**Kick-off: joint motor for the robot account**

Our customer builds industrial robots and needs a second source for one axis motor: a flat AC servo motor with holding brake, absolute encoder and the pinion that drives the joint's reducer. Volume is 6,000 a year. Their buyers reopen the price every year, so we must start at a works cost of 320 dollars or less and keep room for cuts.

**Ratings.** 1.5 kW at 3,000 rpm (4.77 N m), 14.3 N m peak, 4,500 rpm top speed. The amplifier gives 200 V three-phase and up to 23 A.

**Reducer, as it stands**
- Pilot bore 110 H7, four M8 threads on a 145 mm circle.
- Pinion: ten straight teeth, module 1.5, 20 degrees, shift +0.45, tip circle 18.6 mm. The planets sit evenly round it, 84 to 95 mm before the mounting face.
- A 35 mm sleeve turns with the pinion and must be sealed to it 11 mm before the face.
- Loads left on the shaft: 490 N across, taken 40 mm before the face, and 147 N along it toward the motor. Bearings must last 20,000 h at 3,000 rpm under these.

**Room.** At most 190 mm behind the mounting face, within a 135 mm square. Only the cable outlets may stand out of the square, on one side. Mass at most 9 kg.

**Holding.** With no current the motor must hold 8 N m. The cabinet switches 24 V to release it.

**Position.** 4,096 steps a turn, known at switch-on, with the turns counted while the robot is off. The harness brings 5 V and a 3.6 V standby supply.

**Harness.** Six-way power plug and twelve-way signal plug, on leads. Each lead must stand a 50 N pull at the body.

**Environment.** Robot cell at up to 40 °C, lubricant on the reducer side, IP55 for the body. The customer's fitters must be able to change the shaft seal without opening the motor.

The designer's answer:

## What the joint asks of the motor

Rated torque is 1,500 W / 314.2 rad/s = 4.77 N m; the peak is three times that. Four load cases size the structure:

- 14.3 N m through pinion, key, shaft, rotor and stator joints.
- 490 N across the shaft, 40 mm before the face.
- 8 N m held with no current.
- Winding heat, which must leave through the body.

## A short, wide body

| Choice | Taken | Weighed against it | Why the other loses |
|---|---|---|---|
| Proportions | 61.6 mm stator bore, 42 mm stack | 50 mm bore | Torque goes with bore² × length: the stack grows to 64 mm and the motor to about 189 of the 190 mm allowed |
| Body | Extruded frame between castings | One deep cast pot | Draft of 1.2° over 72.5 mm leaves 1.5 mm a side to bore away, and the casting alloy conducts heat less well |
| Pinion | Sleeve on the shaft's nose | Teeth cut on the shaft | The 35 mm collar would block the 25 mm seal and bearing from the front |
| Brake | Two friction faces | One face | 9.3 / (0.35 × 0.034) = 780 N of spring instead of 390 N, and a magnet to match |
| Brake's place | Behind the rear bearing | Between flange and stator | It would be reached only by taking off the flange or pulling the rotor |

The body is 120 mm square with its corners hollowed, so the M8 bolts on the 145 mm circle can be driven from behind. Its lengths are flange 16.5, frame 72.5, bracket 7, brake housing 33 and encoder cover 38.5 mm: 167.5 mm in all.

Four M5 × 120 bolts tie housing, bracket and frame to the flange, with 10 mm of thread in aluminium. Dowels clock the joints. One 3 mm dowel at 59.6 mm radius would carry the peak torque alone: 14,300 / 59.6 = 240 N, or 34 MPa.

## Torque within 23 A and 200 V

Twelve teeth carry one coil each, facing eight poles. The winding gives 0.70 N m/A, so rated torque takes 6.8 A before friction and iron losses. At 23 A the iron begins to saturate; I estimate 14.4 N m.

At 4,500 rpm the winding generates 0.70 / √3 × 471 = 190 V. More turns would cut the current but lose the top speed.

Four 1.81 ohm coils in parallel make 0.453 ohm a phase, so copper loss is 3 × 6.8² × 0.453 = 63 W cold. The frame is shrunk on the stack to carry this away. Aluminium grows more than steel, so the 0.1 mm grip is gone about 83 K above room temperature. A key and retaining compound hold the stack then.

Cogging repeats every 360 / 24 = 15°, so the magnets lie in two rows turned 7.5° apart. The rotor sheet's flats stand 3.75° off its keyway: turning half the sheets over gives the offset from one die, which the price aim prefers to two. At top speed a 9.8 g magnet pulls outward with 0.0098 × 0.028 × 471² = 61 N; glue and glass tape hold it, with a 0.5 mm air gap over the tape.

## Shaft, bearings and pinion

Bearing middles are 70.5 mm apart and the side load hangs 54.5 mm out. The front bearing carries 490 × 125 / 70.5 = 869 N, the rear 379 N. A 6205 (14 kN) gives (14,000 / 869)³ = 4,180 million turns, or 23,200 h at 3,000 rpm. It is clamped in the flange and takes the 147 N; at 147 / 869 = 0.17 of its radial load, below about 0.2, this thrust doesn't shorten its life. The rear 6203 floats against a 70 N wave washer, and an O-ring keeps its outer ring from creeping.

The 19 mm nose is weakest near the keyway's inner end, 32 mm from the load, where about 540 mm³ of section modulus is left: 490 × 32 / 540 = 29 MPa in bending. The pinion's 6 mm key has 8 mm of straight length and stands 2.5 mm proud: 1,505 N / 20 mm² = 75 MPa.

At the teeth the pinion is 12.6 mm across the root with a 6.6 mm bore, so peak torsion is 39 MPa. The shift of 0.45 exceeds the 0.415 that ten teeth need against undercut. One long M6 screw through the bore draws the pinion home; its 10 mm head stays inside the root circle, so the pinion enters the planets with the screw in place.

The collar is held to 35 e9, 0.05 to 0.11 mm small, because at a full 35 it could jam in the reducer's sleeve. The band is wide enough to leave the collar unground after hardening. In a sleeve bored to H7 the play is at most 0.14 mm, and the O-ring keeps 0.17 of its 0.25 mm squeeze when the collar lies to one side, less the tolerances of cord and groove, still to be worked out.

The shaft seal sits in a separate plate in the flange. With the pinion off, three screws free the plate, and M4 screws in the same holes jack it out.

## A brake with 0.2 mm to move

Six 65 N springs, two faces at 34 mm mean radius and friction of 0.35 hold 2 × 0.35 × 390 × 0.034 = 9.3 N m. The hub's 5 mm key sees 1,329 N / 14 mm² = 95 MPa.

The gap is spacer less armature less disc: 8.0 − 3.8 − 4.0 = 0.2 mm. The two ground faces are held to ±0.01 and the four turned or faced ones to ±0.02, so the gap can lie between 0.10 and 0.30 mm. Zinc and plate bow come on top, and with a hot coil and low voltage I expect release to fail a little above 0.3 mm.

So the spacers are made in seven lengths from 7.85 to 8.15 mm, and sorted after plating in steps of 0.05. Each brake's gap is measured on three gauge spacers of 8.00 mm, and the length that brings it nearest to 0.2 goes in. Half a step, half a grade and 0.02 mm of reading error add up to 0.025 + 0.025 + 0.02 = 0.07, so the gap lies between 0.13 and 0.27 mm.

## Position through a power cut

A resolver needs an alternating supply, which the harness doesn't bring. A glass disc with ten Gray tracks, an index and 1,024 lines gives 4,096 steps at once, and a small magnet on the same hub lets the board count turns on standby. One lamp lights all tracks. A lip seal keeps brake dust out of this chamber.

Without a sensor that runs on standby, the turns would be lost at each power cut. Two magnetic latches under the board stand a quarter turn apart, 10.5 mm from the axis, and tell a counter chip each turn and its direction. The magnet gives them about 1.2 T × 186 × 1.9 / (4π × 10.7³) = 28 mT, and they switch at 3 mT. With the shaft at rest, latches and counter draw 2 × 2 + 10 = 14 µA, or 123 mAh a year.

## Materials and processes at 6,000 a year

| Pieces | Material | Process | What it asks of the shape |
|---|---|---|---|
| Flange, bracket, brake housing, cover | A380 | Die casting, machined | Draft, cored lobes, 0.7 mm stock on seats |
| Stator frame | 6063-T6 | Extrusion, bored | One section throughout |
| Stator and rotor sheets | M270-35A | Stamping | 120 of each at 0.35 mm |
| Shaft | 42CrMo4 | Turned, ground | Reliefs beside the seats |
| Pinion | 16MnCr5 | Turned, hobbed, case-hardened | Room for the hob to run out; teeth left unground |
| Seal plate, rotor ring, spacers | 11SMnPb30 | Turned | Round faces |
| Brake body | S235 | Turned, milled | Holes and pocket from the pole face |
| Armature, fixed plate | S235 | Stamped, ground | Flat rings |
| Brake hub; friction disc | Sintered steel; resin-bonded compound | Pressed | Teeth straight along the axis |
| Bobbins, coil cup, encoder base, outlets | PBT-GF30 | Injection moulding | Draft, even walls |
| Star and encoder boards | FR4 | Etched | Flat |
| End plates; encoder hub; brake springs; gaskets, cable bush | Stainless 304; 6061-T6; spring steel; NBR | Stamped; turned; coiled; die-cut, moulded | Simple outlines |

Bearings, seals, keys, springy rings, magnets, encoder optics and chips, gland and plugs are bought.

## Leads on top

The 9.5 mm power lead enters by a low gland on a block that spans frame, bracket and housing. The 8 mm encoder lead enters under a hood on the cover. A two-ear ring crimped on its jacket lies between the hood's ribs and takes the pull. A spare turn of the encoder cores lets the cover be drawn off as far as the board's plug.

## Assembly and service

1. Set the front bearing in the flange and press the finished rotor into it; fit circlip and seal plate.
2. Guide the wound stator in its frame over the rear bearing and rotor.
3. Fit washer, bracket and brake; measure the brake's gap and fit the spacers it needs. Fit the housing and tighten the tie bolts.
4. Fit encoder and cover, then outlets, pinion and plugs. The power lead's cores went in with stator and bracket.

The tie-bolt heads lie under the cover, so the encoder can be reached without loosening the body. Notches in the frame's ends take a lever.

## Check against the brief

| Target | Verdict |
|---|---|
| 4.77 N m rated | 6.8 A; temperature to be tested |
| 14.3 N m peak at 23 A | 14.4 estimated, no real margin; to be tested, and if it falls short the stack must grow into the 22.5 mm of length left, with fewer turns to stay at 190 V |
| 4,500 rpm at 200 V | 190 V generated, so little torque is left there; to be calculated from the winding's inductance, and to be tested |
| Mounting, teeth, 35 mm sleeve | Met in nominal size; the collar's 35 e9 suits a sleeve bored to H7, which the customer has still to confirm; tooth strength to be calculated once the number of planets is known, tooth wear to be tested |
| Bearings 20,000 h | Met by calculation, 23,200 h; grease life to be tested |
| 190 mm, 135 mm square | Met: 167.5 and 120 mm, outlets on one side |
| 9 kg | 8.1 kg estimated; to be weighed |
| Hold 8 N m | 9.3 calculated; falls to 8 at friction of 0.30, to be tested |
| Release at 24 V | Expected up to a little above 0.3 mm of gap, and the chosen spacers keep it within 0.27 when new; pull and wear to be tested |
| 4,096 steps, turns kept | Met by layout: the disc gives the steps, two latches and a counter keep the turns at 14 µA from the 3.6 V supply; both to be tested, and the standby battery's life to be worked out once its size is known |
| Harness plugs | Six and twelve ways, met; the power contacts are rated 19 A and see 23 A at peaks, to be tested; they must be larger unless their maker allows such peaks |
| 50 N on leads, IP55, 40 °C, lubricant at the shaft seal | To be tested |
| Seal change from outside | Pinion, key and three screws come off. Still open: the front bearing must stay put meanwhile, as the 70 N washer pushes the code disc toward the lamp, 1 mm away. Only the plate holds it so far; a retaining ring, or a press fit calculated for 70 N, must be added and tested |
| 320 dollars | Not costed, which must be done before we quote; served by the extruded frame, one rotor-sheet die and unground teeth |

Weak spots, all still open:

- **Brake release.** With a hot coil and low voltage I expect it to fail a little above 0.3 mm of gap. The chosen spacers can leave as little as 0.03 mm below that for wear, and measuring each gap adds to the works cost. If the disc wears more than that in service, the magnet must pull harder.
- **Power outlet.** Its gasket crosses body joints that rely on liquid sealant. Should water get in there, the gland must move onto the frame alone.
- **Encoder board.** I estimate 85 °C at full load in a 40 °C cell. That is the limit of its JST PH connector, which must give way to a hotter type. The buffer capacitor isn't in the model yet; one made for 85 °C would be a wearing part, so it must be rated higher.
- **Plugs.** They are not sealed; IP55 covers the body only, and the customer has yet to say whether they lie dry. If not, sealed ones must replace them.

design.py (build123d, millimetres) builds the pieces and their assembly, and ends with product, the parts list, where each made piece names the folder of its shop programs. Its other words: bodies: what moves as one, the first standing still; joins: how the copies of a body hold; joints: a tree, each at 0 in the pose drawn; after: joints that move first; stops: copies that meet at the end of a range; springs: their two ends; cables: drawn only; order: each copy with the way it comes from, and how far; show: about six seconds of the product at work; part_of: the larger machine; in_place: wound, tied or threaded where it sits; yearly: how many are made in a year; spec: the ratings, loads, sizes and flows of such a product; drives: what moves each axis; tolerances: datums, sizes and fits that matter, by piece. Part 1 of 4:

FILE: design.py
"""Flat 1.5 kW AC servo motor of a robot axis, with holding brake, absolute encoder and reducer pinion.

The pieces that lie on the shaft are built with z along it, rising toward the rear, and y upward.
"""
import math

from build123d import *


# ---- Body: one section with four hollowed corners, in five lengths
SIDE, NOTCH, NOTCH_R, EDGE_R, BREAK = 120, 19.5, 9, 2, 0.4
FLANGE_L, FRAME_L, BRACKET_L, HOUSING_L, COVER_L = 16.5, 72.5, 7, 33, 38.5
FRAME_X = FLANGE_L
BRACKET_X = FRAME_X + FRAME_L
HOUSING_X = BRACKET_X + BRACKET_L
COVER_X = HOUSING_X + HOUSING_L
AXIS_Z = SIDE / 2
PRY_D, PRY_OUT, PRY_DEPTH = 6, 0.5, 0.8  # notches in the frame's end faces, to lever the body apart
FLANGE_DRAFT, BRACKET_DRAFT, SHELL_DRAFT = 1.2, 1.8, 0.85  # outer faces of the die castings
CORE_DRAFT, STOCK, CAST_R, FLOOR_R = 2.5, 0.7, 1.5, 0.6  # draft of cores, machining stock, cast fillets
SPIGOT_L, LEAD_IN, HOLE_LEAD = 3, 0.5, 0.3
SPIGOT_PLAY, PLAY, GRIP = 0.08, 0.04, 0.02  # on the diameter: off a large spigot, a small one, and the hole of a dowel
PITCH = {2: 0.4, 3: 0.5, 4: 0.7, 5: 0.8, 6: 1, 16: 1.5}  # ISO metric threads
CLEAR = {2: 2.4, 3: 3.4, 4: 4.5, 5: 5.5, 6: 6.6}  # ISO 273 clearance holes

# ---- Flange: the usual servo flange, a pilot of 110 h7 with four holes for M8 on a circle of 145
FLANGE_T, FLANGE_R, PILOT_D, PILOT_H = 10, 4, 110, 3.5
MOUNT_PCD, MOUNT_D = 145, 10
TIE_PCD, TIE_ANGLE, TIE_M, TIE_SINK = 128, 32.5, 5, 0.7
TIE_L, TIE_THREAD, TIE_HEAD_D, TIE_HEAD_DEPTH = 120, 11.5, 9, 7.5
TIE_VOID = 7  # in the frame; the bolt clears it wherever the extrusion puts it
RECESS_D, PLATE_X = 78, 2
PLATE_NIP = 0.3  # air under the seal plate's rim, so that its screws clamp the bearing
RECESS_FLOOR = PLATE_X + PLATE_NIP
FLANGE_HUB_D, FLANGE_HUB_TOP, FLANGE_WEB, FLANGE_FLOOR, RIB_T, RIB_TOP = 60, 25, 6, 3, 3, 13.5
POCKET_D, LOBE_WALL, DEEP_DRAFT = 7.5, 2, 1.7  # cores in the lobes beside the hollowed corners
RIM_WALL, PAD_HALF, TIE_BOSS, EAR_SLOT = 3.5, 13, 5.5, (12, 3, 3)
DOWEL_D, DOWEL_AT, DOWEL_DEPTH, FRONT_DOWEL_L, REAR_DOWEL_L = 3, (56.5, 19), 5, 10, 16

# ---- Seal plate, seal and bearings
PLATE_D, PLATE_T, PLATE_BOSS_D, PLATE_BOSS_H = 77, 3, 57, 2
PLATE_PCD, PLATE_M, PLATE_SCREW_L, PLATE_THREAD = 67, 3, 10, 8
PLATE_DISH_D, PLATE_DISH, PLATE_CROWN_R, PLATE_FOOT_R = 46, 0.3, 1, 0.9
JACK_M = 4  # the plate's holes are tapped one size up, to jack it off its O-ring
SEAL_OD, SEAL_W, SEAL_X, PLATE_HOLE_D = 45, 7, -1.7, 30
PLATE_RING_ID, PLATE_GROOVE_AT = 49, 1.5
SEAT_CORD, SEAT_GROOVE_W, SEAT_GROOVE_DEPTH = 1.5, 2, 1.2  # O-rings of the seal plate and the cover
FRONT_BORE, FRONT_OD, FRONT_W, FRONT_X, FRONT_STOP_D = 25, 52, 15, 7, 46  # bearing 6205
REAR_BORE, REAR_OD, REAR_W, REAR_X = 17, 40, 12, 79  # bearing 6203
CREEP_GROOVE_DEPTH = 1.3  # an O-ring round the rear bearing lets it slide, but not creep round
WAVE_OD, WAVE_ID, WAVE_T, WAVE_H = 39.6, 33.2, 0.5, 1.9  # presses with 70 N, 3.55 high when free

# ---- Stator: twelve teeth with a coil of 158 turns each give 0.70 N m an ampere, 14.4 N m at 23 A, and 190 V at 4500 rpm
STATOR_D, STATOR_BORE, SHRINK, FRAME_REAR_D = 110, 61.6, 0.1, 108
STACK_X, STACK_L, SHEETS = 28, 42, 120
SHEET_T = STACK_L / SHEETS
SLOTS, TOOTH_W, SHOE_R, YOKE_R, SLOT_MOUTH, STATOR_KEY_ANGLE = 12, 9, 32.5, 48, 2.6, 240
LINER_T, LINER_OVER, LIP_END = 0.25, 2.5, 38  # no way from copper to iron is shorter than the liner's overhang
BOBBIN_WALL, BOBBIN_END, BOBBIN_R, BOBBIN_H, BOBBIN_PLAY, BOBBIN_DRAFT = 1.4, 3.5, 1, 9.5, 0.1, 0.6
PEG_R, PEG_D, PEG_L = 50.5, 1.8, 3
PIN_R, PIN_Y, PIN_D, PIN_L, PIN_DEPTH, PIN_GRIP, PIN_SEAT, PIN_BOSS_D = 50, 6, 1, 9, 4.5, 0.01, 7.5, 3.4  # terminal pins, with a knurled foot
NEEDLE_WAY, END_BUILD, TAIL_D = 2.6, 5, 0.6  # the enamelled wire fills 58% of the 68 mm2 beside the needle's way
STAR_OD, STAR_ID, BOARD_T, PIN_HOLE, PHASE_HOLE = 104, 64, 1.6, 1.3, 1.8
PHASE_R, PHASE_PITCH, PHASE_ANGLES, STRAP_ANGLE, STRAP_SPAN, STRAP_HOLE = 42.5, 2.2, (165, 195, 225), 135, 8, 3  # the phase cores are tied down before their pads, which lie over slots, clear of the coils' ends
STAR_X = STACK_X + STACK_L + BOBBIN_H
LEAD_SLOT_L, LEAD_SLOT_W, LEAD_SLOT_R = 8, 14, 3.5

# ---- Rotor: eight poles in two rows, turned against each other to cancel the cogging
POLES, CORE_AF, CORE_BORE, ROW_OFFSET = 8, 52, 28, 7.5
MAGNET_W, MAGNET_L, MAGNET_T, MAGNET_CROWN_R, TAPE_T = 20, 20.7, 4, 20, 0.3
RIDGE_H, MAGNET_PLAY = 0.6, 0.1  # ridges between the flats place the magnets
END_PLATE_D, END_PLATE_T = 58, 2
ROTOR_RING_D, ROTOR_RING_L, ROTOR_RING_GRIP = 38, 5, 0.04

# ---- Shaft, with its stations measured from the flange face
NOSE_D, NOSE_X, SHOULDER_X, COLLAR_D = 19, -40, -4, 32
TRACK_D, TRACK_NOSE_D, TRACK_LEAD = FRONT_BORE - 0.1, 22.5, 2.6  # the seal's track and its lead-in to DIN 3760, low in 25 h11, so that the bearing passes over without touching
CORE_END_X, REAR_STOP_D, NECK_X, NECK_D = 78, 22, 93, 16.5
HUB_BORE, HUB_X, HUB_L, STUB_D, STUB_X, SHAFT_END_X = 14, 111, 14, 10, 128, 144.5
SEAT_OVER, RELIEF_W, RELIEF_DEPTH, NOSE_THREAD, STUB_THREAD = 0.01, 2, 0.3, 16, 8
# DIN 6885 keys: width, height, length, depth in the shaft, depth in the hub, middle
PINION_KEY = (6, 6, 14, 3.5, 2.8, -12)
CORE_KEY = (8, 7, 40, 4, 3.3, STACK_X + STACK_L / 2)
STATOR_KEY = (4, 4, 40, 2.5, 1.8, STACK_X + STACK_L / 2)
HUB_KEY = (5, 5, 12, 3, 2.3, HUB_X + HUB_L / 2)
CODE_KEY = (3, 3, 6, 1.8, 1.4, SHAFT_END_X - 4)
# DIN 471 circlips: thickness, groove diameter, groove width, ring width, lug height
FRONT_CLIP, HUB_CLIP = (1.2, 23.9, 1.3, 3, 4.4), (1, 13.4, 1.1, 2.1, 3.5)

# ---- Pinion, with its lengths measured forward from its rear face
PINION_L, PINION_COLLAR_D, PINION_COLLAR_L, PINION_BEVEL = 92, 35 - SPIGOT_PLAY, 15, 3  # the collar is 35 e9, to slide into the reducer's sleeve
RING_AT, RING_GROOVE_W, RING_ID, RING_CORD = 7, 3.15, 31.5, 2  # a static seal, squeezed by an eighth in the reducer's input sleeve of 35, which turns with it
PINION_NECK_D, PINION_NECK_W = 27, 2.5
STEP_1_D, STEP_1_END, STEP_2_D, STEP_2_END, CONE_END, CONE_FOOT_R, CONE_CROWN_R = 28, 42, 26, 60, 64.5, 3, 1.5
MODULE, TEETH, TIP_D, PRESSURE_ANGLE, FACE_W, HOB_D, GAP_ANGLE = 1.5, 10, 18.6, 20, 12.5, 49, 17
SHIFT = 0.45  # enough that the hob doesn't undercut ten teeth; the tips are topped
ROOT_D = MODULE * (TEETH - 2.5 + 2 * SHIFT)
PINION_BORE_L, CHIP_ROOM_AT, CHIP_ROOM_W, CHIP_ROOM_D = 38, 13, 2.5, 25.2
BOLT_M, BOLT_L, WASHER_D, WASHER_T = 6, 70, 10.5, 1

# ---- Rear bracket, brake housing and encoder cover
BRACKET_WEB, BRACKET_HUB_D, BRACKET_HOLE_D, BRACKET_SPIGOT_D, BOSS_D = 3.5, 48, 22, 112, 9.5
BRAKE_LEAD_R, BRAKE_LEAD_D, LEAD_BUSH_D, LEAD_BUSH_BORE, LEAD_BUSH_L = 32, 6.8, 7, 4, 10
EARTH_ANGLE, EARTH_M, EARTH_SCREW_L, EARTH_WASHER = 60, 4, 8, (7.6, 4.1, 0.9)
EARTH_SEAT_D, EARTH_SEAT = 12, 0.5  # spot-faced, and kept bare of paint
DUST_SEAL_OD, DUST_SEAL_W = 17, 3  # keeps the brake's dust from the encoder
HOUSING_ID, HOUSING_STEP, HOUSING_NECK_D, PLATFORM_D, PLATFORM_H, PLATFORM_T = 111, 30, 106, 113, 4.5, 4
COVER_RING_ID, COVER_GROOVE_AT = 110, 1
COVER_PCD, COVER_ANGLE, COVER_M, COVER_RECESS_W, COVER_RECESS_DEPTH, COVER_EDGE_R = 124, 62, 4, 9, 5.5, 1
COVER_WALL, COVER_SCREW_L, COVER_THREAD = 3, 40, 9

# ---- Brake: six springs of 65 N, two faces at a mean radius of 34 and a friction of 0.35 hold 9.3 N m; the hot coil pulls 580 N
BRAKE_OD, BRAKE_D, BRAKE_L, BRAKE_BORE, BRAKE_PCD, BRAKE_M, BRAKE_GAP = 108, 104, 18, 32, 90, 4, 0.2
BRAKE_HEAD_D, BRAKE_HEAD_DEPTH, BRAKE_SCREW_L, SPACER_SCREW_L, SPACER_THREAD = 8, 4.5, 20, 20, 11
COIL_ID, COIL_OD, COIL_DEPTH, COIL_PLAY, CUP_WALL, CUP_FLOOR, CUP_DRAFT, POTTING = 52, 79, 13.5, 0.2, 0.9, 1.2, 0.6, 0.8
GATE_ROOM = 0.6  # the inner pole centres the cup; round its outside there is room for the gate's stub, and for resin
SPRINGS, SPRING_D, SPRING_WIRE, SPRING_COILS, SPRING_FREE, SPRING_L, SPRING_HOLE = 6, 6.5, 1.1, 7, 17.8, 13, 7
ARMATURE_T, ARMATURE_BORE, FIXED_T, FIXED_BORE, BRAKE_PLATE_D, SPACER_D, GUIDE_W = 3.8, 34, 3.8, 34, 103, 8, 8.3
DISC_D, DISC_T, LINING_ID, DISC_WEB = 80, 4, 56, 3
SPLINES, SPLINE_ROOT_D, SPLINE_TIP_D, SPLINE_W, SPLINE_PLAY = 12, 25, 30, 3.4, 0.1
FACED_BAND, GROUND_BAND = 0.02, 0.01  # plus or minus, on each face that sets the gap
SPACER_L = BRAKE_GAP + ARMATURE_T + DISC_T
SPACER_LENGTHS = [SPACER_L + 0.05 * k for k in range(-3, 4)]  # sorted after plating; each brake gets the length that brings its measured gap nearest to BRAKE_GAP
POLE_X = HOUSING_X + BRAKE_L
ARMATURE_X = POLE_X + BRAKE_GAP

# ---- Encoder, with its heights measured from the platform of the brake housing
ENCODER_X = COVER_X + PLATFORM_H
ENCODER_D, ENCODER_H, ENCODER_WALL, ENCODER_PILOT_D, ENCODER_DRAFT, MOULD_PLAY = 72, 18, 2, 26, 1, 0.2
ENCODER_PCD, ENCODER_M, POST_D, ENCODER_SCREW_L, ENCODER_BOSS_H = 63, 3, 8, 25, 2
POST_SLEEVE_D, BOARD_HOLE = 5, 3.2  # steel sleeves in the posts bear the screws
BOARD_DOWEL_L, BOARD_DOWEL_ANGLES, BOARD_DOWEL_PLAY = 26, (210, 330), 0.05  # two dowels place the board, in a hole and a slot
TRACKS, TRACK_PITCH, LAMP_R = 12, 0.6, 21  # the read head lies within 0.2 of the tracks' middles
LAMP_Z, LAMP_D, LAMP_L, LEG_PITCH, LAMP_WIRE_R, LAMP_WIRE_Y, LAMP_WIRE_HOLE, LAMP_PAD_HOLE = 7.5, 9.5, 6.5, 2.54, 28, 3, 2, 0.9  # one parallel beam covers all tracks
TURRET_R, TURRET_L, TURRET_W = 22.6, 18.6, 16
CODE_D, CODE_BORE, CODE_T, CODE_Z, CODE_SEAT_D, CODE_SHANK_D, CODE_HUB_FOOT = 50, 16, 1, 14, 24, 19, 5
SHIM = (8, 4, 0.5)  # under the hub; its thickness is chosen to set the disc 0.5 from the grating
COUNT_D, COUNT_BORE, COUNT_T, HUB_SCREW_L = 12, 8, 3, 8
ARRAY_L, ARRAY_W, ARRAY_T, GRATING_W, GRATING_T = 9, 9, 2, 3, 0.5
SOCKET_Y, SOCKET_W, SOCKET_L, SOCKET_H = 23, 26, 7.6, 4.8  # JST PH, twelve ways
LATCH_R, LATCH_ANGLES, LATCH_SIZE, COUNTER_SIZE = 10.5, (0, 90), (2.9, 2.4, 1.1), (5, 5, 0.9)  # the latches lie outside the hub's spigot, and sense the count magnet

# ---- Outlets
BLOCK_GASKET_T, BLOCK_GASKET_BORE, BLOCK_RECESS, BLOCK_RECESS_D = 2, 13.6, 1.5, 20  # the gasket lies round the gland only, and the block stops its squeeze at a quarter
BLOCK_SEAT, BLOCK_MARGIN = 0.5, 0.8  # one flat seat, milled below the chamfers and the draft of three pieces
HOOD_GASKET_T, HOOD_STOP_H, HOOD_STOP_D = 1.5, 1.15, 4  # four bosses stop it likewise
GLAND_X, GLAND_M, GLAND_AF, GLAND_HEX_H, GLAND_H, GLAND_THREAD, GLAND_TURN = 86.5, 16, 18, 8, 18.5, 8, 22
BLOCK_FRONT, BLOCK_L, BLOCK_W, BLOCK_H, BLOCK_R = 11, 26.5, 36, 11, 1.5
BLOCK_WALL, BLOCK_DRAFT, BLOCK_M, BLOCK_SCREW_Y, BLOCK_HEAD_D, BLOCK_HEAD_DEPTH = 2.4, 1.5, 3, 12.5, 7.3, 3.2
BLOCK_SCREW_X, BLOCK_SCREW_L, BLOCK_THREAD, BLOCK_WASHER = BRACKET_X + BRACKET_L / 2, 14, 7, (7, 3.2, 0.5)
HOOD_X, HOOD_L, HOOD_W, HOOD_H, HOOD_EAVES, HOOD_TOP_W, HOOD_BEVEL, HOOD_DRAFT = 145, 20.4, 21, 12, 8.5, 12, 0.7, 2
HOOD_ROOF_L, HOOD_HIP, HOOD_CORNER_R = 14.2, 0.8, 2.7  # the roof ends before the rear screws, which stand on a deck at the height of the eaves
HOOD_FOOT_T, HOOD_TOE, HOOD_RIM, HOOD_M, HOOD_SCREW_Y, HOOD_SCREW_XS, HOOD_CABLE_Z = 2, 6.2, 0.6, 2, 7.8, (-3, 17.5), 5.5
HOOD_WALL, HOOD_DECK_T, HOOD_SCREW_LS, HOOD_THREAD, HOOD_RIB_W, HOOD_RIB_V = 1.7, 1.3, (8, 14), 5.5, 5, 50.5
HOOD_STEP_R, HOOD_STOP_T, HOOD_BOSS_L = 2, 1.2, 6  # the cores pass under the rounded step from roof to deck, and between the rear screws' bosses
BUSH_AT, BUSH_L, BUSH_BORE, BUSH_OVER = 2.1, 3.5, 7.3, 0.5
CRIMP_AT, CRIMP_L, CRIMP_T, CRIMP_EARS, CRIMP_PLAY = 7.5, 3, 0.6, (15, 3), 0.2
PAD_FRONT, PAD_L, PAD_W, PAD_R = 6.7, 28, 23, 3.5
SEAT_DEPTH, PAD_PLAY = 0.9, 0.4
BUNDLE_X, WIRE_HOLE_D, GROMMET_D, GROMMET_L = 16, 6.2, 6.4, 4.5  # the encoder's twelve cores go down through a grommet, which lies flush under the gasket
SEAT_Z, BLOCK_Z = SIDE - SEAT_DEPTH, SIDE - BLOCK_SEAT
HOOD_Z = SEAT_Z + HOOD_STOP_H

# ---- Leads and plugs
POWER_D, SIGNAL_D, SIGNAL_CORE_D = 9.5, 8, 1.2
PHASE_D, BRAKE_WIRE_D, BUNDLE_D, FINE_D = 2.1, 1.5, 5, 0.6
POWER_PLUG_AT, POWER_PLUG_YAW, POWER_PLUG_ROLL, POWER_PITCH, SOCKET_HALF_L, PLUG_HALF_L = (154.2, -92.8, 1.1), 204.5, -6, 6, 15.5, 32
POWER_PLUG_W, POWER_PLUG_H, SHELL_R, SHELL_WALL, MOUTH_DEPTH, WAY_D = 20, 12.5, 4, 0.8, 2.5, 4.6
EAR_W, EAR_L, EAR_T, EAR_RISE, EAR_WINDOW, BACK_T, SOCKET_RIB_Y = 27, 15, 3, 1.5, (9.5, 2.7), 1.5, 7.5
GUARD_FROM, GUARD_L, GUARD_W, GUARD_H, GUARD_WALL, CATCH_W = 3, 19, 11, 3, 1, 4.5
WING_W, WING_L, WING_R, WING_T, ARM_L, ARM_H, ARM_T, THUMB_L = 27.5, 19, 4.5, 2.5, 22.5, 5, 1.2, 4.5
SIGNAL_PLUG_AT, SIGNAL_PLUG_TURN, SIGNAL_PITCH, SIGNAL_PLUG_L = (164.5, -178.5, 14.5), (-96, -23, 23), 4.2, 16
TERMINAL_D, TERMINAL_L = 4.6, 32

STANDING, HANGING = (Align.CENTER, Align.CENTER, Align.MIN), (Align.CENTER, Align.CENTER, Align.MAX)


def slope(degrees):
    return math.tan(math.radians(degrees))


def polar(radius, degrees):
    return radius * math.cos(math.radians(degrees)), radius * math.sin(math.radians(degrees))


def pattern(pcd, count, first):
    return [polar(pcd / 2, first + 360 * k / count) for k in range(count)]


MOUNT_HOLES, TIE_HOLES, POCKETS = pattern(MOUNT_PCD, 4, 45), pattern(TIE_PCD, 4, TIE_ANGLE), pattern(TIE_PCD, 4, 90 - TIE_ANGLE)
PLATE_HOLES, COVER_HOLES, ENCODER_HOLES = pattern(PLATE_PCD, 3, 90), pattern(COVER_PCD, 4, COVER_ANGLE), pattern(ENCODER_PCD, 3, 30)
BRAKE_HOLES, SPACER_HOLES, SPRING_HOLES = pattern(BRAKE_PCD, 3, 0), pattern(BRAKE_PCD, 3, 60), pattern(BRAKE_PCD, SPRINGS, 30)
LOBE_PINS = pattern(121, 4, 24) + pattern(127, 4, 55.5)
EARTH_HOLE, BRAKE_LEAD_HOLE = polar(BRAKE_PCD / 2, EARTH_ANGLE), (0, BRAKE_LEAD_R)
BLOCK_HOLES = [(BLOCK_SCREW_X - GLAND_X, side * BLOCK_SCREW_Y) for side in (-1, 1)]
HOOD_HOLES = [(x, side * HOOD_SCREW_Y) for x in HOOD_SCREW_XS for side in (-1, 1)]
PRY_NOTCHES = pattern(SIDE + 2 * PRY_OUT, 4, 90)  # the first is at the top
LAMP, LAMP_WIRES = (-LAMP_R, 0), [(-LAMP_WIRE_R, side * LAMP_WIRE_Y) for side in (-1, 1)]
BOARD_DOWELS = [polar(ENCODER_PCD / 2, angle) for angle in BOARD_DOWEL_ANGLES]
PHASE_RADII = [PHASE_R + k * PHASE_PITCH for k in (-1, 0, 1)]
PHASE_PADS = [polar(r, angle) for r, angle in zip(PHASE_RADII, PHASE_ANGLES)]
STRAP_HOLES = [polar(PHASE_R + side * STRAP_SPAN / 2, STRAP_ANGLE) for side in (-1, 1)]
PINS = [(PIN_R, side * PIN_Y) for side in (-1, 1)]
COIL_PADS = [[polar(math.hypot(x, y), 360 * k / SLOTS + math.degrees(math.atan2(y, x))) for x, y in PINS] for k in range(SLOTS)]


# ---------------------------------------------------------------- shared sketches and features


def profile(points, plane=Plane.XZ):
    """A closed sketch through points; a third number rounds that corner."""
    with BuildSketch(plane) as sketch:
        with BuildLine():
            Polyline(*[p[:2] for p in points], close=True)
        make_face()
        for u, v, radius in (p for p in points if len(p) == 3):
            fillet(sketch.vertices().sort_by_distance((u, v, 0))[0], radius)
    return sketch.sketch


def outline(z):
    """The section of the body: a square with its corners hollowed for the mounting bolts."""
    half, wall = SIDE / 2, SIDE / 2 - NOTCH
    corner = [(half, wall, EDGE_R), (wall, wall, NOTCH_R), (wall, half, EDGE_R)]
    turned = [(u * c - v * s, u * s + v * c, r) for c, s in ((1, 0), (0, 1), (-1, 0), (0, -1)) for u, v, r in corner]
    return profile(turned, Plane.XY.offset(z))


def skim(line, air):
    """Turns away all that lies between a line of (radius, z) and the height air."""
    revolve(profile([*line, (line[-1][0], air), (line[0][0], air)]), Axis.Z, mode=Mode.SUBTRACT)


def mouths(spots, mouth, floor, plane):
    return Locations(*[plane.location * Location((x, y, mouth), (180 * (floor > mouth), 0, 0)) for x, y in spots])


def drill(spots, d, mouth, floor, lead=0, plane=Plane.XY):
    """Plain holes from the height mouth to floor, with a countersunk lead-in."""
    with mouths(spots, mouth, floor, plane):
        Cylinder(d / 2, abs(floor - mouth), align=HANGING, mode=Mode.SUBTRACT)
        if lead:
            Cone(d / 2, d / 2 + lead, lead, align=HANGING, mode=Mode.SUBTRACT)


def tap(spots, m, mouth, floor, lead=HOLE_LEAD, plane=Plane.XY):
    """Threads from mouth to floor, drilled three pitches deeper."""
    drill(spots, m, mouth, floor, lead, plane)
    drill(spots, m - PITCH[m], mouth, floor + math.copysign(3 * PITCH[m], floor - mouth), 0, plane)


def ream(spots, d, mouth, floor):
    """Blind reamed holes, drilled one millimetre deeper."""
    drill(spots, d, mouth, floor, HOLE_LEAD)
    drill(spots, DOWEL_D - 0.2, mouth, floor + math.copysign(1, floor - mouth))


def core(spots, d, mouth, floor, draft=CORE_DRAFT, mode=Mode.SUBTRACT):
    """Tapered holes of a die or mould, d wide at the mouth; or bosses, d wide at the foot."""
    with mouths(spots, mouth, floor, Plane.XY):
        Cone(d / 2 - abs(floor - mouth) * slope(draft), d / 2, abs(floor - mouth), align=HANGING, mode=mode)


def lobe_cores(other, mouth, floor):
    """Hollows four lobes: those of the tie bolts, or the other four."""
    side, notch = SIDE / 2 - LOBE_WALL, SIDE / 2 - NOTCH - LOBE_WALL
    section = profile([(side, notch, 3.5), (side - 11.5, notch, 3.7), (side, notch - 23.5, 3)], Plane.XY.offset(mouth))
    pin = extrude(section, amount=floor - mouth, taper=DEEP_DRAFT, mode=Mode.PRIVATE)
    pin = pin.fillet(FLOOR_R, rim(pin, floor))
    with PolarLocations(0, 4):
        add(pin.mirror(Plane.XZ.rotated((0, 0, 45))) if other else pin, mode=Mode.SUBTRACT)


def tube(outer, inner, length):
    with BuildPart() as part:
        with BuildSketch():
            Circle(outer / 2)
            Circle(inner / 2, mode=Mode.SUBTRACT)
        extrude(amount=length)
    return part.part


def rim(part, z):
    """The outer edges of the end face at z."""
    return max((f for f in part.faces().filter_by(Plane.XY) if abs(f.center().Z - z) < 1e-3), key=lambda f: f.bounding_box().size.X).outer_wire().edges()


def round_floors(part, *heights):
    """Rounds the inside corners of the floors at these heights."""
    solid, corners = part.part, []
    for floor in (f for f in part.faces().filter_by(Plane.XY) if any(abs(f.center().Z - z) < 1e-3 for z in heights)):
        up = floor.normal_at()
        corners += [e for e in floor.edges() if any(solid.is_inside(e @ 0.5 + (up + (e % 0.5).cross(up) * side) / 10) for side in (1, -1))]
    fillet(corners, FLOOR_R)


TOP = Plane(origin=(0, 0, 0), x_dir=(0, 0, 1), z_dir=(0, 1, 0))  # seen from above: along the shaft, across it, height
OUTSIDE = 0.75 * SIDE  # a radius beyond the corners
BLOCK_MIDDLE = (BLOCK_L / 2 - BLOCK_FRONT, 0)


def block_seat(start):
    """The seat of the outlet block, as it lies on the piece that begins at start."""
    return Pos(GLAND_X + BLOCK_MIDDLE[0] - start, 0) * RectangleRounded(BLOCK_L + 2 * BLOCK_MARGIN, BLOCK_W + 2 * BLOCK_MARGIN, 3.5, mode=Mode.PRIVATE)


def sink_block_seat(start):
    with BuildSketch(TOP.offset(SIDE / 2 - BLOCK_SEAT)) as seat:
        add(block_seat(start))
    extrude(seat.sketch, amount=BLOCK_SEAT + 1, mode=Mode.SUBTRACT)


# ---------------------------------------------------------------- flange and seal plate

FLANGE_FACE = [(RECESS_D / 2, -PILOT_H), (PILOT_D / 2 - LEAD_IN, -PILOT_H), (PILOT_D / 2 - GRIP / 2, LEAD_IN - PILOT_H), (PILOT_D / 2 - GRIP / 2, 0), (OUTSIDE, 0)]
FLANGE_BORE = [(RECESS_D / 2 + LEAD_IN, -PILOT_H), (RECESS_D / 2, LEAD_IN - PILOT_H), (RECESS_D / 2, RECESS_FLOOR), (FRONT_OD / 2 + LEAD_IN, RECESS_FLOOR),
               (FRONT_OD / 2, RECESS_FLOOR + LEAD_IN), (FRONT_OD / 2, FRONT_X + FRONT_W), (FRONT_STOP_D / 2, FRONT_X + FRONT_W), (FRONT_STOP_D / 2, FLANGE_HUB_TOP + 1)]


def spigot(d, foot, way):
    """The turned line of a spigot that stands on the face at foot, toward +z or -z, and of that face."""
    r, top = (d - SPIGOT_PLAY) / 2, foot + way * SPIGOT_L
    return [(r - LEAD_IN, top), (r, top - way * LEAD_IN), (r, foot), (OUTSIDE, foot)]


def bore_mouth(d, face, way):
    """The turned lead-in of a bore that runs in from face, toward +z or -z."""
    return [(d / 2 + LEAD_IN, face), (d / 2, face + way * LEAD_IN)]


FLANGE_SPIGOT = spigot(STATOR_D, FLANGE_L, 1)


def flange_casting():
    front, rear, pilot, seat = -PILOT_H - STOCK, FLANGE_L + SPIGOT_L, PILOT_D / 2 + STOCK, FRONT_X + FRONT_W - STOCK
    inner, hub, recess, bore, stop = STATOR_D / 2 - 2.2, FLANGE_HUB_D / 2, RECESS_D / 2 - STOCK, FRONT_OD / 2 - STOCK, FRONT_STOP_D / 2 - STOCK
    side, notch, (tie_u, tie_v), ear = SIDE / 2 - RIM_WALL, SIDE / 2 - NOTCH - RIM_WALL, TIE_HOLES[0], MOUNT_HOLES[0][0]
    with BuildPart() as part:
        with BuildSketch(Plane.XY.offset(-STOCK)):
            RectangleRounded(SIDE, SIDE, FLANGE_R)
        extrude(amount=STOCK + FLANGE_T, taper=FLANGE_DRAFT)
        extrude(outline(-STOCK), amount=FLANGE_L + 2 * STOCK, taper=FLANGE_DRAFT)
        Cylinder(PILOT_D / 2, 2 * FLANGE_HUB_TOP, mode=Mode.SUBTRACT)
        revolve(profile([  # pilot, spigot, dished web and bearing hub
            (recess + 0.2, front), (pilot - 0.2, front), (pilot + 0.1, -STOCK), (pilot + 0.1, FLANGE_L + STOCK), (pilot - 0.2, rear), (inner, rear),
            (inner - 0.8, FLANGE_FLOOR, CAST_R), (recess + 5, FLANGE_FLOOR, CAST_R), (recess + 2, FLANGE_WEB, CAST_R), (hub + 0.8, FLANGE_WEB, CAST_R),
            (hub, FLANGE_HUB_TOP), (stop - 0.1, FLANGE_HUB_TOP), (stop + 0.2, seat), (bore - 0.5, seat, 0.6), (bore + 0.3, RECESS_FLOOR - STOCK),
            (recess - 0.2, RECESS_FLOOR - STOCK, 0.6)]), Axis.Z)
        with BuildSketch(Plane.XY.offset(rear)):  # the corners are hollow, and leave four pads of the spigot
            with PolarLocations(0, 4):
                add(profile([(inner - 6, PAD_HALF), (side - RIM_WALL, PAD_HALF, 2), (side - RIM_WALL, tie_v - TIE_BOSS - 2, 3), (tie_u - TIE_BOSS, tie_v - 3, 3), (tie_u - TIE_BOSS, notch, 2),
                             (notch, notch, 8), (notch, side, 3), (PAD_HALF, side, 3), (PAD_HALF, inner - 6), (notch - 3, notch - 3)], Plane.XY))
        extrude(amount=FLANGE_FLOOR - rear, taper=CORE_DRAFT, mode=Mode.SUBTRACT)
        with BuildSketch(Plane.XY.offset(FLANGE_T)):  # slots behind the ears
            with PolarLocations(0, 4):
                for spot, turn in (((ear, notch + 5.8), 0), ((notch + 5.8, ear), 90)):
                    with Locations(spot):
                        SlotOverall(*EAR_SLOT[:2], rotation=turn)
        extrude(amount=-EAR_SLOT[2], taper=2 * CORE_DRAFT, mode=Mode.SUBTRACT)
        with BuildSketch(Plane.XY.offset(FLANGE_FLOOR)):  # eight ribs
            with PolarLocations(hub - 1, 8):
                Rectangle(side - hub + 2, RIB_T + 0.6, align=(Align.MIN, Align.CENTER))
        extrude(amount=RIB_TOP - FLANGE_FLOOR, taper=CORE_DRAFT)
        with BuildSketch(Plane.XY.offset(FLANGE_WEB - 1)):  # bosses of the plate's screws
            with PolarLocations(PLATE_PCD / 2 - 1.5, len(PLATE_HOLES), 90):
                SlotOverall(BOSS_D + 1.5, BOSS_D - 1.5)
        extrude(amount=RIB_TOP - FLANGE_WEB + 2, taper=CORE_DRAFT)
        round_floors(part, -STOCK)
        core(MOUNT_HOLES, MOUNT_D - 0.5, -STOCK, FLANGE_T)
        core(TIE_HOLES, TIE_M - 1.1, FLANGE_L + STOCK, FLANGE_L - TIE_THREAD, 2.4)
    return part.part


def make_flange():
    with BuildPart() as part:
        add(flange_casting())
        skim(FLANGE_FACE, -10)
        skim([*FLANGE_BORE, (0, FLANGE_HUB_TOP + 1)], -10)
        skim(FLANGE_SPIGOT, 30)
        chamfer(rim(part, 0), BREAK)
        drill(MOUNT_HOLES, MOUNT_D, 0, FLANGE_T, HOLE_LEAD)
        drill(TIE_HOLES, TIE_M, 0, FLANGE_L, TIE_SINK)
        drill(TIE_HOLES, CLEAR[TIE_M], FLANGE_L, TIE_THREAD)
        tap(PLATE_HOLES, PLATE_M, RECESS_FLOOR, RECESS_FLOOR + PLATE_THREAD)
        ream([DOWEL_AT], DOWEL_D - GRIP, FLANGE_L, FLANGE_L - DOWEL_DEPTH)
    return part.part


# The seal plate has its origin on the back of its rim.
PLATE_FRONT, PLATE_REAR, SEAL_FLOOR = -PLATE_T - PLATE_BOSS_H, FRONT_X - PLATE_X, SEAL_X - PLATE_X
PLATE_FACE = [(PLATE_BOSS_D / 2, PLATE_FRONT, PLATE_CROWN_R), (PLATE_BOSS_D / 2, -PLATE_T, PLATE_FOOT_R), (PLATE_D / 2 - HOLE_LEAD, -PLATE_T), (PLATE_D / 2, HOLE_LEAD - PLATE_T)]
PLATE_BACK = [((FRONT_OD - PLAY) / 2 - LEAD_IN, PLATE_REAR), ((FRONT_OD - PLAY) / 2, PLATE_REAR - LEAD_IN), ((FRONT_OD - PLAY) / 2, 0), (PLATE_D / 2, 0)]
PLATE_BORE = [*bore_mouth(SEAL_OD, PLATE_REAR, -1), (SEAL_OD / 2, SEAL_FLOOR), (PLATE_HOLE_D / 2, SEAL_FLOOR)]
PLATE_MOUTH = [(PLATE_DISH_D / 2 + PLATE_DISH, PLATE_FRONT), (PLATE_DISH_D / 2, PLATE_FRONT + PLATE_DISH), (PLATE_HOLE_D / 2, PLATE_FRONT + PLATE_DISH)]


def make_seal_plate():
    """Carries the shaft seal, and clamps the outer ring of the front bearing."""
    with BuildPart() as part:
        revolve(profile([*PLATE_FACE, *PLATE_BACK[::-1], *PLATE_BORE, *PLATE_MOUTH[::-1]]), Axis.Z)
        with Locations((0, 0, PLATE_GROOVE_AT)):
            add(tube(PLATE_D, FRONT_OD - 2 * SEAT_GROOVE_DEPTH, SEAT_GROOVE_W), mode=Mode.SUBTRACT)
        drill(PLATE_HOLES, JACK_M, -PLATE_T, 0)
    return part.part


# ---------------------------------------------------------------- stator

STACK_STOP = STACK_X + STACK_L - FRAME_X
FRAME_BORE = [*bore_mouth(STATOR_D, 0, 1), (STATOR_D / 2, STACK_STOP), (FRAME_REAR_D / 2, STACK_STOP), *bore_mouth(FRAME_REAR_D, FRAME_L, -1)[::-1]]


def lead_slot():
    """The way for the power cores through the frame's top wall"""
    return Pos(FRAME_L, 0) * RectangleRounded(2 * LEAD_SLOT_L, LEAD_SLOT_W, LEAD_SLOT_R, mode=Mode.PRIVATE)


def make_stator_frame():
    with BuildPart() as part:
        extrude(outline(0), amount=FRAME_L)
        chamfer(rim(part, 0) + rim(part, FRAME_L), BREAK)
        revolve(profile([(0, 0), *FRAME_BORE, (0, FRAME_L)]), Axis.Z, mode=Mode.SUBTRACT)
        with BuildSketch():  # keyway
            Rectangle(STATOR_D / 2 + STATOR_KEY[4], STATOR_KEY[0] + 2 * GRIP, rotation=STATOR_KEY_ANGLE, align=(Align.MIN, Align.CENTER))
        extrude(amount=FRAME_L, mode=Mode.SUBTRACT)
        drill(TIE_HOLES, TIE_VOID, 0, FRAME_L)
        drill(PRY_NOTCHES, PRY_D, 0, PRY_DEPTH)
        drill(PRY_NOTCHES[1:], PRY_D, FRAME_L, FRAME_L - PRY_DEPTH)
        ream([DOWEL_AT], DOWEL_D + GRIP, 0, DOWEL_DEPTH + 0.5)
        ream([DOWEL_AT], DOWEL_D + GRIP, FRAME_L, FRAME_L - DOWEL_DEPTH)
        with BuildSketch(TOP.offset(SIDE / 2)):
            add(lead_slot())
        extrude(amount=-10, mode=Mode.SUBTRACT)
        sink_block_seat(FRAME_X)
    return part.part


def slot_edge(x, gap):
    """Half the width, at x along a tooth, that leaves gap to the next tooth's share."""
    return x * slope(180 / SLOTS) - gap / 2 / math.cos(math.pi / SLOTS)


def make_stator_sheet():
    tip = STATOR_BORE / 2 - 2
    half = [(YOKE_R + 1, TOOTH_W / 2), (SHOE_R, TOOTH_W / 2), (SHOE_R, slot_edge(SHOE_R, SLOT_MOUTH)), (tip, slot_edge(tip, SLOT_MOUTH))]
    with BuildPart() as part:
        with BuildSketch():
            Circle((STATOR_D + SHRINK) / 2)
            RegularPolygon(YOKE_R, SLOTS, major_radius=False, rotation=180 / SLOTS, mode=Mode.SUBTRACT)
            with PolarLocations(0, SLOTS):
                Polygon(*half, *[(x, -y) for x, y in half[::-1]], align=None)
            Circle(STATOR_BORE / 2, mode=Mode.SUBTRACT)
            with PolarLocations(PEG_R, SLOTS):  # for the bobbins' pegs
                Circle(PEG_D / 2, mode=Mode.SUBTRACT)
            with PolarLocations(STATOR_D / 2, 1, STATOR_KEY_ANGLE):  # clocks the sheets as they are stacked, and takes the key
                Rectangle(2 * STATOR_KEY[3], STATOR_KEY[0] + 2 * GRIP, mode=Mode.SUBTRACT)
        extrude(amount=SHEET_T)
    return part.part


LINER_L = STACK_L + 2 * LINER_OVER


def liner_line(inset):
    """The way round a slot, inset from the iron: lip, shoe, tooth and yoke, and back along the next tooth. x runs out along the slot's middle."""
    shoe, flank, yoke, lip = SHOE_R + inset, TOOTH_W / 2 + inset, YOKE_R - inset, NEEDLE_WAY / 2 - LINER_T + inset
    half = [Vector(p).rotate(Axis.Z, -180 / SLOTS) for p in ((shoe, slot_edge(shoe, 2 * lip)), (shoe, flank), (yoke, flank), (yoke, slot_edge(yoke, 0)))]
    bends = [(p.X, p.Y, 2 * LINER_T - inset) for p in half]
    return [(LIP_END, -lip), *bends, *[(x, -y, r) for x, y, r in bends[-2::-1]], (LIP_END, lip)]


def make_slot_liner():
    """One film from end to end of a slot, about the middle of the stack. The inserter cuts and creases it; its lips are tucked over the coils once these are wound."""
    with BuildPart() as part:
        extrude(profile([*liner_line(0), *liner_line(LINER_T)[::-1]], Plane.XY), amount=LINER_L / 2, both=True)
    return part.part


BARREL_FROM, BARREL_TO, BARREL_HALF = SHOE_R - BOBBIN_PLAY, YOKE_R + BOBBIN_PLAY, TOOTH_W / 2 - BOBBIN_PLAY
FOOT_END = PEG_R + PEG_D / 2 + 0.5


def barrel_hollow():
    with BuildPart() as part:
        with BuildSketch():
            with Locations(((BARREL_FROM + BARREL_TO) / 2, 0)):
                RectangleRounded(BARREL_TO - BARREL_FROM - 1, 2 * (BARREL_HALF - BOBBIN_WALL), 1)
        extrude(amount=BOBBIN_END - BOBBIN_WALL, taper=2 * BOBBIN_DRAFT)
    return part.part


def make_half_bobbin():
    """Caps one end of a tooth, between the ends of two liners; x runs out along the tooth, z = 0 lies on the stack."""
    inner, lean = BARREL_FROM - BOBBIN_WALL, BOBBIN_END * slope(BOBBIN_DRAFT)
    with BuildPart() as part:
        for start, gap in ((inner, SLOT_MOUTH), (BARREL_TO, 4 * BOBBIN_PLAY)):  # inner and outer cheek
            with BuildSketch():
                with Locations((start, 0)):
                    Rectangle(BOBBIN_WALL, 2 * slot_edge(start, gap), align=(Align.MIN, Align.CENTER))
            extrude(amount=BOBBIN_H, taper=BOBBIN_DRAFT)
        fillet(part.edges().filter_by(Axis.X).group_by(Axis.Z)[-1], 3)
        extrude(profile([(-BARREL_HALF, 0), (BARREL_HALF, 0), (BARREL_HALF - lean, BOBBIN_END, BOBBIN_R), (lean - BARREL_HALF, BOBBIN_END, BOBBIN_R)],
                        Plane.YZ.offset(inner + BOBBIN_WALL / 2)), amount=BARREL_TO - inner)
        add(barrel_hollow(), mode=Mode.SUBTRACT)
        with BuildSketch():  # foot, with the peg under it
            with Locations((FOOT_END, 0)):
                Rectangle(FOOT_END - BARREL_TO - BOBBIN_WALL / 2, 2 * PIN_Y - 2, align=(Align.MAX, Align.CENTER))
        extrude(amount=BOBBIN_WALL, taper=BOBBIN_DRAFT)
        core([(PEG_R, 0)], PEG_D - PLAY, 0, -PEG_L, 2 * BOBBIN_DRAFT, Mode.ADD)
        core(PINS, PIN_BOSS_D, 0, PIN_SEAT, BOBBIN_DRAFT, Mode.ADD)
        with BuildSketch(Plane.XY.offset(PIN_SEAT)):  # notches for the coil's tails
            with Locations(*PINS):
                Rectangle(2 * PIN_BOSS_D, PIN_D + 2 * TAIL_D + 0.4)
        extrude(amount=BOBBIN_H, taper=-2 * BOBBIN_DRAFT, mode=Mode.SUBTRACT)
        drill(PINS, PIN_D - PIN_GRIP, PIN_SEAT, PIN_SEAT - PIN_DEPTH, 0.2)
    return part.part


def make_stator_coil():
    """The winding of one tooth, about the middle of the stack, with its two tails wrapped round the terminal pins."""
    inside, length, bend, wrap = TOOTH_W / 2 + LINER_T, STACK_L + 2 * BOBBIN_END, BOBBIN_R + LINER_T, STACK_L / 2 + PIN_SEAT
    start, end = SHOE_R + 2 * LINER_T, YOKE_R - 2 * LINER_T
    with BuildPart() as part:
        for x in (start, end):
            build = slot_edge(x, NEEDLE_WAY) - inside
            with BuildSketch(Plane.YZ.offset(x)):
                RectangleRounded(2 * (inside + build), length + 2 * END_BUILD, bend + min(build, END_BUILD))
        loft(ruled=True)
        with BuildSketch(Plane.YZ):
            RectangleRounded(2 * inside, length, bend)
        extrude(amount=YOKE_R, mode=Mode.SUBTRACT)
        with BuildSketch(Plane.YZ.offset(end - 1)):
            with Locations(*[(y, wrap + TAIL_D) for _, y in PINS]):
                Circle(TAIL_D / 2)
        extrude(amount=PIN_R - (PIN_D + TAIL_D) / 2 - end + 1)
        with Locations(*[(x, y, wrap) for x, y in PINS]):
            add(tube(PIN_D + 2 * TAIL_D, PIN_D, 2 * TAIL_D))
    return part.part


def make_star_board():
    """Four copper planes: the three phases and the star point. It lies on the bobbins' cheeks, soldered on their 24 pins."""
    with BuildPart() as part:
        add(tube(STAR_OD, STAR_ID, BOARD_T))
        drill([pad for pair in COIL_PADS for pad in pair], PIN_HOLE, 0, BOARD_T)
        drill(PHASE_PADS, PHASE_HOLE, 0, BOARD_T)
        drill(STRAP_HOLES, STRAP_HOLE, 0, BOARD_T)
    return part.part


# ---------------------------------------------------------------- shaft and rotor

COLLAR_X, COLLAR_END_X = FRONT_X + FRONT_W, STACK_X - END_PLATE_T
ROTOR_RING_X = STACK_X + STACK_L + END_PLATE_T
# Each length of the shaft: diameter, from, to
SHAFT_STEPS = [(NOSE_D - GRIP, NOSE_X, SHOULDER_X), (TRACK_D, SHOULDER_X, FRONT_X), (FRONT_BORE + SEAT_OVER, FRONT_X, COLLAR_X), (COLLAR_D, COLLAR_X, COLLAR_END_X),
               (CORE_BORE - PLAY, COLLAR_END_X, CORE_END_X), (REAR_STOP_D, CORE_END_X, REAR_X), (REAR_BORE + SEAT_OVER, REAR_X, NECK_X),
               (NECK_D, NECK_X, HUB_X), (HUB_BORE - GRIP, HUB_X, STUB_X), (STUB_D - GRIP, STUB_X, SHAFT_END_X)]
# Grooves: diameter, from, width
SHAFT_GROOVES = [(FRONT_CLIP[1], FRONT_X - FRONT_CLIP[2], FRONT_CLIP[2]), (FRONT_BORE - 2 * RELIEF_DEPTH, COLLAR_X - RELIEF_W, RELIEF_W),
                 (CORE_BORE - 2 * RELIEF_DEPTH, COLLAR_END_X, RELIEF_W / 2), (REAR_BORE - 2 * RELIEF_DEPTH, REAR_X, RELIEF_W), (HUB_CLIP[1], HUB_X + HUB_L, HUB_CLIP[2])]
SHAFT_KEYS = [(PINION_KEY, NOSE_D), (CORE_KEY, CORE_BORE), (HUB_KEY, HUB_BORE), (CODE_KEY, STUB_D)]


def shaft_line():
    """The turned line of the shaft from its nose to its tail, with a lead-in at each step; the seal's is a long one."""
    line, across = [], [0, *(d for d, _, _ in SHAFT_STEPS), 0]
    for k, (d, start, end) in enumerate(SHAFT_STEPS):
        before, after = (min(LEAD_IN, max(d - other, 0) / 2) for other in (across[k], across[k + 2]))
        depth, length = ((d - TRACK_NOSE_D) / 2, TRACK_LEAD) if d == TRACK_D else (before, before)
        line += [(d / 2 - depth, start), (d / 2, start + length)] if depth else [(d / 2, start)]
        line += [(d / 2, end - after), (d / 2 - after, end)] if after else [(d / 2, end)]
    return [p for p, q in zip(line, [None, *line]) if q is None or math.dist(p, q) > 1e-6]


def make_shaft():
    """Its origin lies in the plane of the flange face."""
    with BuildPart() as part:
        revolve(profile([(0, NOSE_X), *shaft_line(), (0, SHAFT_END_X)]), Axis.Z)
        for d, start, width in SHAFT_GROOVES:
            with Locations((0, 0, start)):
                add(tube(2 * COLLAR_D, d, width), mode=Mode.SUBTRACT)
        for (width, _, length, depth, _, middle), d in SHAFT_KEYS:
            with BuildSketch(TOP.offset(d / 2 - depth)):
                with Locations((middle, 0)):
                    SlotOverall(length, width)
            extrude(amount=depth, mode=Mode.SUBTRACT)
        tap([(0, 0)], BOLT_M, NOSE_X, NOSE_X + NOSE_THREAD, LEAD_IN)
        tap([(0, 0)], ENCODER_M, SHAFT_END_X, SHAFT_END_X - STUB_THREAD, LEAD_IN)
    return part.part


def keyed_bore(d, key):
    """A bore with its keyway at the top."""
    with BuildSketch() as sketch:
        Circle(d / 2)
        Rectangle(key[0] + GRIP, d / 2 + key[4], align=(Align.CENTER, Align.MIN))
    return sketch.sketch


def make_rotor_sheet():
    """Its flats stand half the offset from the keyway: the sheets of the rear row are turned over."""
    with BuildPart() as part:
        with BuildSketch():
            RegularPolygon(CORE_AF / 2 + RIDGE_H, POLES, major_radius=False, rotation=180 / POLES + ROW_OFFSET / 2)
            with PolarLocations(CORE_AF / 2, POLES, ROW_OFFSET / 2):
                Rectangle(2 * RIDGE_H, MAGNET_W + MAGNET_PLAY, align=(Align.MIN, Align.CENTER), mode=Mode.SUBTRACT)
            add(keyed_bore(CORE_BORE, CORE_KEY), mode=Mode.SUBTRACT)
        extrude(amount=SHEET_T)
    return part.part


def make_end_plate():
    """Non-magnetic; it guards the magnets' ends."""
    return tube(END_PLATE_D, CORE_BORE, END_PLATE_T)  # without the drillings that balance each rotor


ROTOR_RING_BORE = CORE_BORE - PLAY - ROTOR_RING_GRIP
ROTOR_RING_INSIDE = [*bore_mouth(ROTOR_RING_BORE, 0, 1), (ROTOR_RING_BORE / 2, ROTOR_RING_L)]


def make_rotor_ring():
    """Pressed home against the end plate, wherever the stack ends; the seat has a millimetre to spare."""
    with BuildPart() as part:
        revolve(profile([(ROTOR_RING_D / 2, ROTOR_RING_L), (ROTOR_RING_D / 2, 0), *ROTOR_RING_INSIDE]), Axis.Z)
        chamfer(rim(part, 0), HOLE_LEAD)
    return part.part


def make_rotor_magnet():
    with BuildPart() as part:
        with BuildSketch():
            Rectangle(MAGNET_T + 1, MAGNET_W, align=(Align.MIN, Align.CENTER))
            with Locations((MAGNET_T - MAGNET_CROWN_R, 0)):
                Circle(MAGNET_CROWN_R, mode=Mode.INTERSECT)
        extrude(amount=MAGNET_L)
    return part.part


def make_magnet_tape():
    """Wound taut from crown to crown of one row, and cured."""
    with BuildPart() as part:
        with BuildSketch():
            for radius, mode in ((MAGNET_CROWN_R + TAPE_T, Mode.ADD), (MAGNET_CROWN_R, Mode.SUBTRACT)):
                add(offset(RegularPolygon(CORE_AF / 2 + MAGNET_T - MAGNET_CROWN_R, POLES, mode=Mode.PRIVATE), radius, mode=Mode.PRIVATE), mode=mode)
        extrude(amount=STACK_L / 2)
    return part.part

# ---------------------------------------------------------------- pinion

PINION_LINE = [(TIP_D / 2 - LEAD_IN, -PINION_L), (TIP_D / 2, LEAD_IN - PINION_L), (TIP_D / 2, -CONE_END, CONE_FOOT_R), (STEP_2_D / 2, -STEP_2_END, CONE_CROWN_R),
               (STEP_2_D / 2, -STEP_1_END), (STEP_1_D / 2 - HOLE_LEAD, -STEP_1_END), (STEP_1_D / 2, HOLE_LEAD - STEP_1_END), (STEP_1_D / 2, -PINION_COLLAR_L - PINION_BEVEL),
               (PINION_COLLAR_D / 2 - PINION_BEVEL, -PINION_COLLAR_L - PINION_BEVEL), (PINION_COLLAR_D / 2, -PINION_COLLAR_L),
               (PINION_COLLAR_D / 2, -LEAD_IN), (PINION_COLLAR_D / 2 - LEAD_IN, 0)]
PINION_BORE = [*bore_mouth(NOSE_D, 0, -1), (NOSE_D / 2, -PINION_BORE_L), (CLEAR[BOLT_M] / 2, -PINION_BORE_L)]
PINION_GROOVES = [(PINION_NECK_D, -PINION_COLLAR_L - PINION_BEVEL - PINION_NECK_W, PINION_NECK_W), (RING_ID, -RING_AT - RING_GROOVE_W / 2, RING_GROOVE_W)]


FACE_END = FACE_W - PINION_L
# The gaps run out along the hob's round: how far behind the face, and how high above the root
RUN_OUT = [(math.sqrt(rise * (HOB_D - rise)), rise) for rise in (((TIP_D - ROOT_D) / 2 + 0.1) * (k / 6) ** 2 for k in range(7))]


def tooth_gap(z, rise=0):
    """The gap that the hob generates between two involute teeth, on the x axis; rise lifts the hob off the root."""
    pitch, angle, shift = MODULE * TEETH / 2, math.radians(PRESSURE_ANGLE), SHIFT + rise / MODULE
    base = pitch * math.cos(angle)
    start = math.hypot(base, pitch * math.sin(angle) + (shift - 1) * MODULE / math.sin(angle))
    end = max(TIP_D / 2, start) + 0.2

    def flank(r):
        involute = [math.tan(a) - a for a in (math.acos(base / r), angle)]
        return polar(r, math.degrees((math.pi / 2 - 2 * shift * math.tan(angle)) / TEETH + involute[0] - involute[1]))

    foot, top = flank(start), flank(end)
    with BuildSketch(Plane.XY.offset(z)) as sketch:
        with BuildLine():
            ThreePointArc(foot, flank((start + end) / 2), top)
            Polyline(top, (end + 1, 0))
            mirror(about=Plane.XZ)
            ThreePointArc(foot, (ROOT_D / 2 + rise, 0), (foot[0], -foot[1]))
        make_face()
    return sketch.sketch


def make_pinion():
    """The input gear of the joint's reducer, a sleeve on the shaft's nose; its origin is on its rear face."""
    with BuildPart() as gap:
        extrude(tooth_gap(-PINION_L), amount=FACE_W)
        loft([tooth_gap(FACE_END + behind, rise) for behind, rise in RUN_OUT])
    with BuildPart() as part:
        revolve(profile([(CLEAR[BOLT_M] / 2, -PINION_L), *PINION_LINE, *PINION_BORE]), Axis.Z)
        for d, start, width in PINION_GROOVES:
            with Locations((0, 0, start)):
                add(tube(2 * PINION_COLLAR_D, d, width), mode=Mode.SUBTRACT)
        drill([(0, 0)], CHIP_ROOM_D, -CHIP_ROOM_AT, -CHIP_ROOM_AT - CHIP_ROOM_W)  # the broach runs out here
        extrude(keyed_bore(NOSE_D, PINION_KEY), amount=-CHIP_ROOM_AT, mode=Mode.SUBTRACT)
        with PolarLocations(0, TEETH):
            add(gap.part, mode=Mode.SUBTRACT)
    return part.part


# ---------------------------------------------------------------- rear bracket, brake housing, encoder cover

BRACKET_HUB_END, BRACKET_SEAT = REAR_X - BRACKET_X, REAR_X + REAR_W + WAVE_H - BRACKET_X
BRACKET_FRONT, BRACKET_REAR = spigot(FRAME_REAR_D, 0, -1), spigot(BRACKET_SPIGOT_D, BRACKET_L, 1)
BRACKET_BORE = [*bore_mouth(REAR_OD, BRACKET_HUB_END, 1), (REAR_OD / 2, BRACKET_SEAT), (BRACKET_HOLE_D / 2, BRACKET_SEAT), (BRACKET_HOLE_D / 2, BRACKET_L + 1)]
CREEP_GROOVE_Z = BRACKET_HUB_END + (REAR_W - SEAT_GROOVE_W) / 2
BRAKE_SEAT = [*bore_mouth(BRAKE_D, BRACKET_L + SPIGOT_L, -1), (BRAKE_D / 2, BRACKET_L), (BRACKET_HOLE_D / 2 - 1, BRACKET_L)]


def bracket_casting():
    front, rear, web, back = FRAME_REAR_D / 2 + STOCK, BRACKET_SPIGOT_D / 2 + STOCK, BRACKET_L - BRACKET_WEB, BRACKET_L + STOCK
    inner, hub, bore, hole, seat = FRAME_REAR_D / 2 - 3, BRACKET_HUB_D / 2, REAR_OD / 2 - STOCK, BRACKET_HOLE_D / 2 - STOCK, BRAKE_D / 2 - STOCK
    with BuildPart() as part:
        extrude(outline(-STOCK), amount=BRACKET_L + 2 * STOCK, taper=BRACKET_DRAFT)
        Cylinder(FRAME_REAR_D / 2, 4 * BRACKET_L, mode=Mode.SUBTRACT)
        revolve(profile([  # both spigots, web and bearing hub
            (inner + 0.4, -SPIGOT_L), (front - 0.2, -SPIGOT_L), (front + 0.1, -STOCK), (rear + 0.1, -STOCK), (rear + 0.1, back), (rear - 0.2, BRACKET_L + SPIGOT_L),
            (seat + 0.2, BRACKET_L + SPIGOT_L), (seat - 0.1, back), (hole - 0.1, back), (hole + 0.2, BRACKET_SEAT - STOCK), (bore - 0.4, BRACKET_SEAT - STOCK, 0.6),
            (bore + 0.3, BRACKET_HUB_END), (hub - 0.6, BRACKET_HUB_END), (hub, web, CAST_R), (inner, web, CAST_R)]), Axis.Z)
        with BuildSketch(Plane.XY.offset(web + 0.5)):  # six ribs with a boss each
            with PolarLocations((hub + inner) / 2, 6):
                Rectangle(inner - hub + 3, RIB_T + 0.3)
        extrude(amount=-web - 0.5, taper=2 * CORE_DRAFT)
        with BuildSketch(Plane.XY.offset(web + 0.5)):
            with PolarLocations(BRAKE_PCD / 2 + 1.5, 6):
                SlotOverall(BOSS_D + 3, BOSS_D)
        extrude(amount=-web - 0.5, taper=2 * CORE_DRAFT)
        extrude(profile([(-LEAD_SLOT_W / 2, -STOCK), (LEAD_SLOT_W / 2, -STOCK), (LEAD_SLOT_W / 2 + 0.3, -SPIGOT_L), (-LEAD_SLOT_W / 2 - 0.3, -SPIGOT_L)],
                        Plane.XZ.offset(3 - inner)), amount=-10, mode=Mode.SUBTRACT)  # gap for the power cores
        core([BRAKE_LEAD_HOLE], LEAD_BUSH_D + 1, web, back, 2 * CORE_DRAFT)
        core(TIE_HOLES, CLEAR[TIE_M] - 0.4, -STOCK, back, 3.3)
        core(POCKETS, POCKET_D, -STOCK, web, 2 * CORE_DRAFT)
        round_floors(part, web)
    return part.part
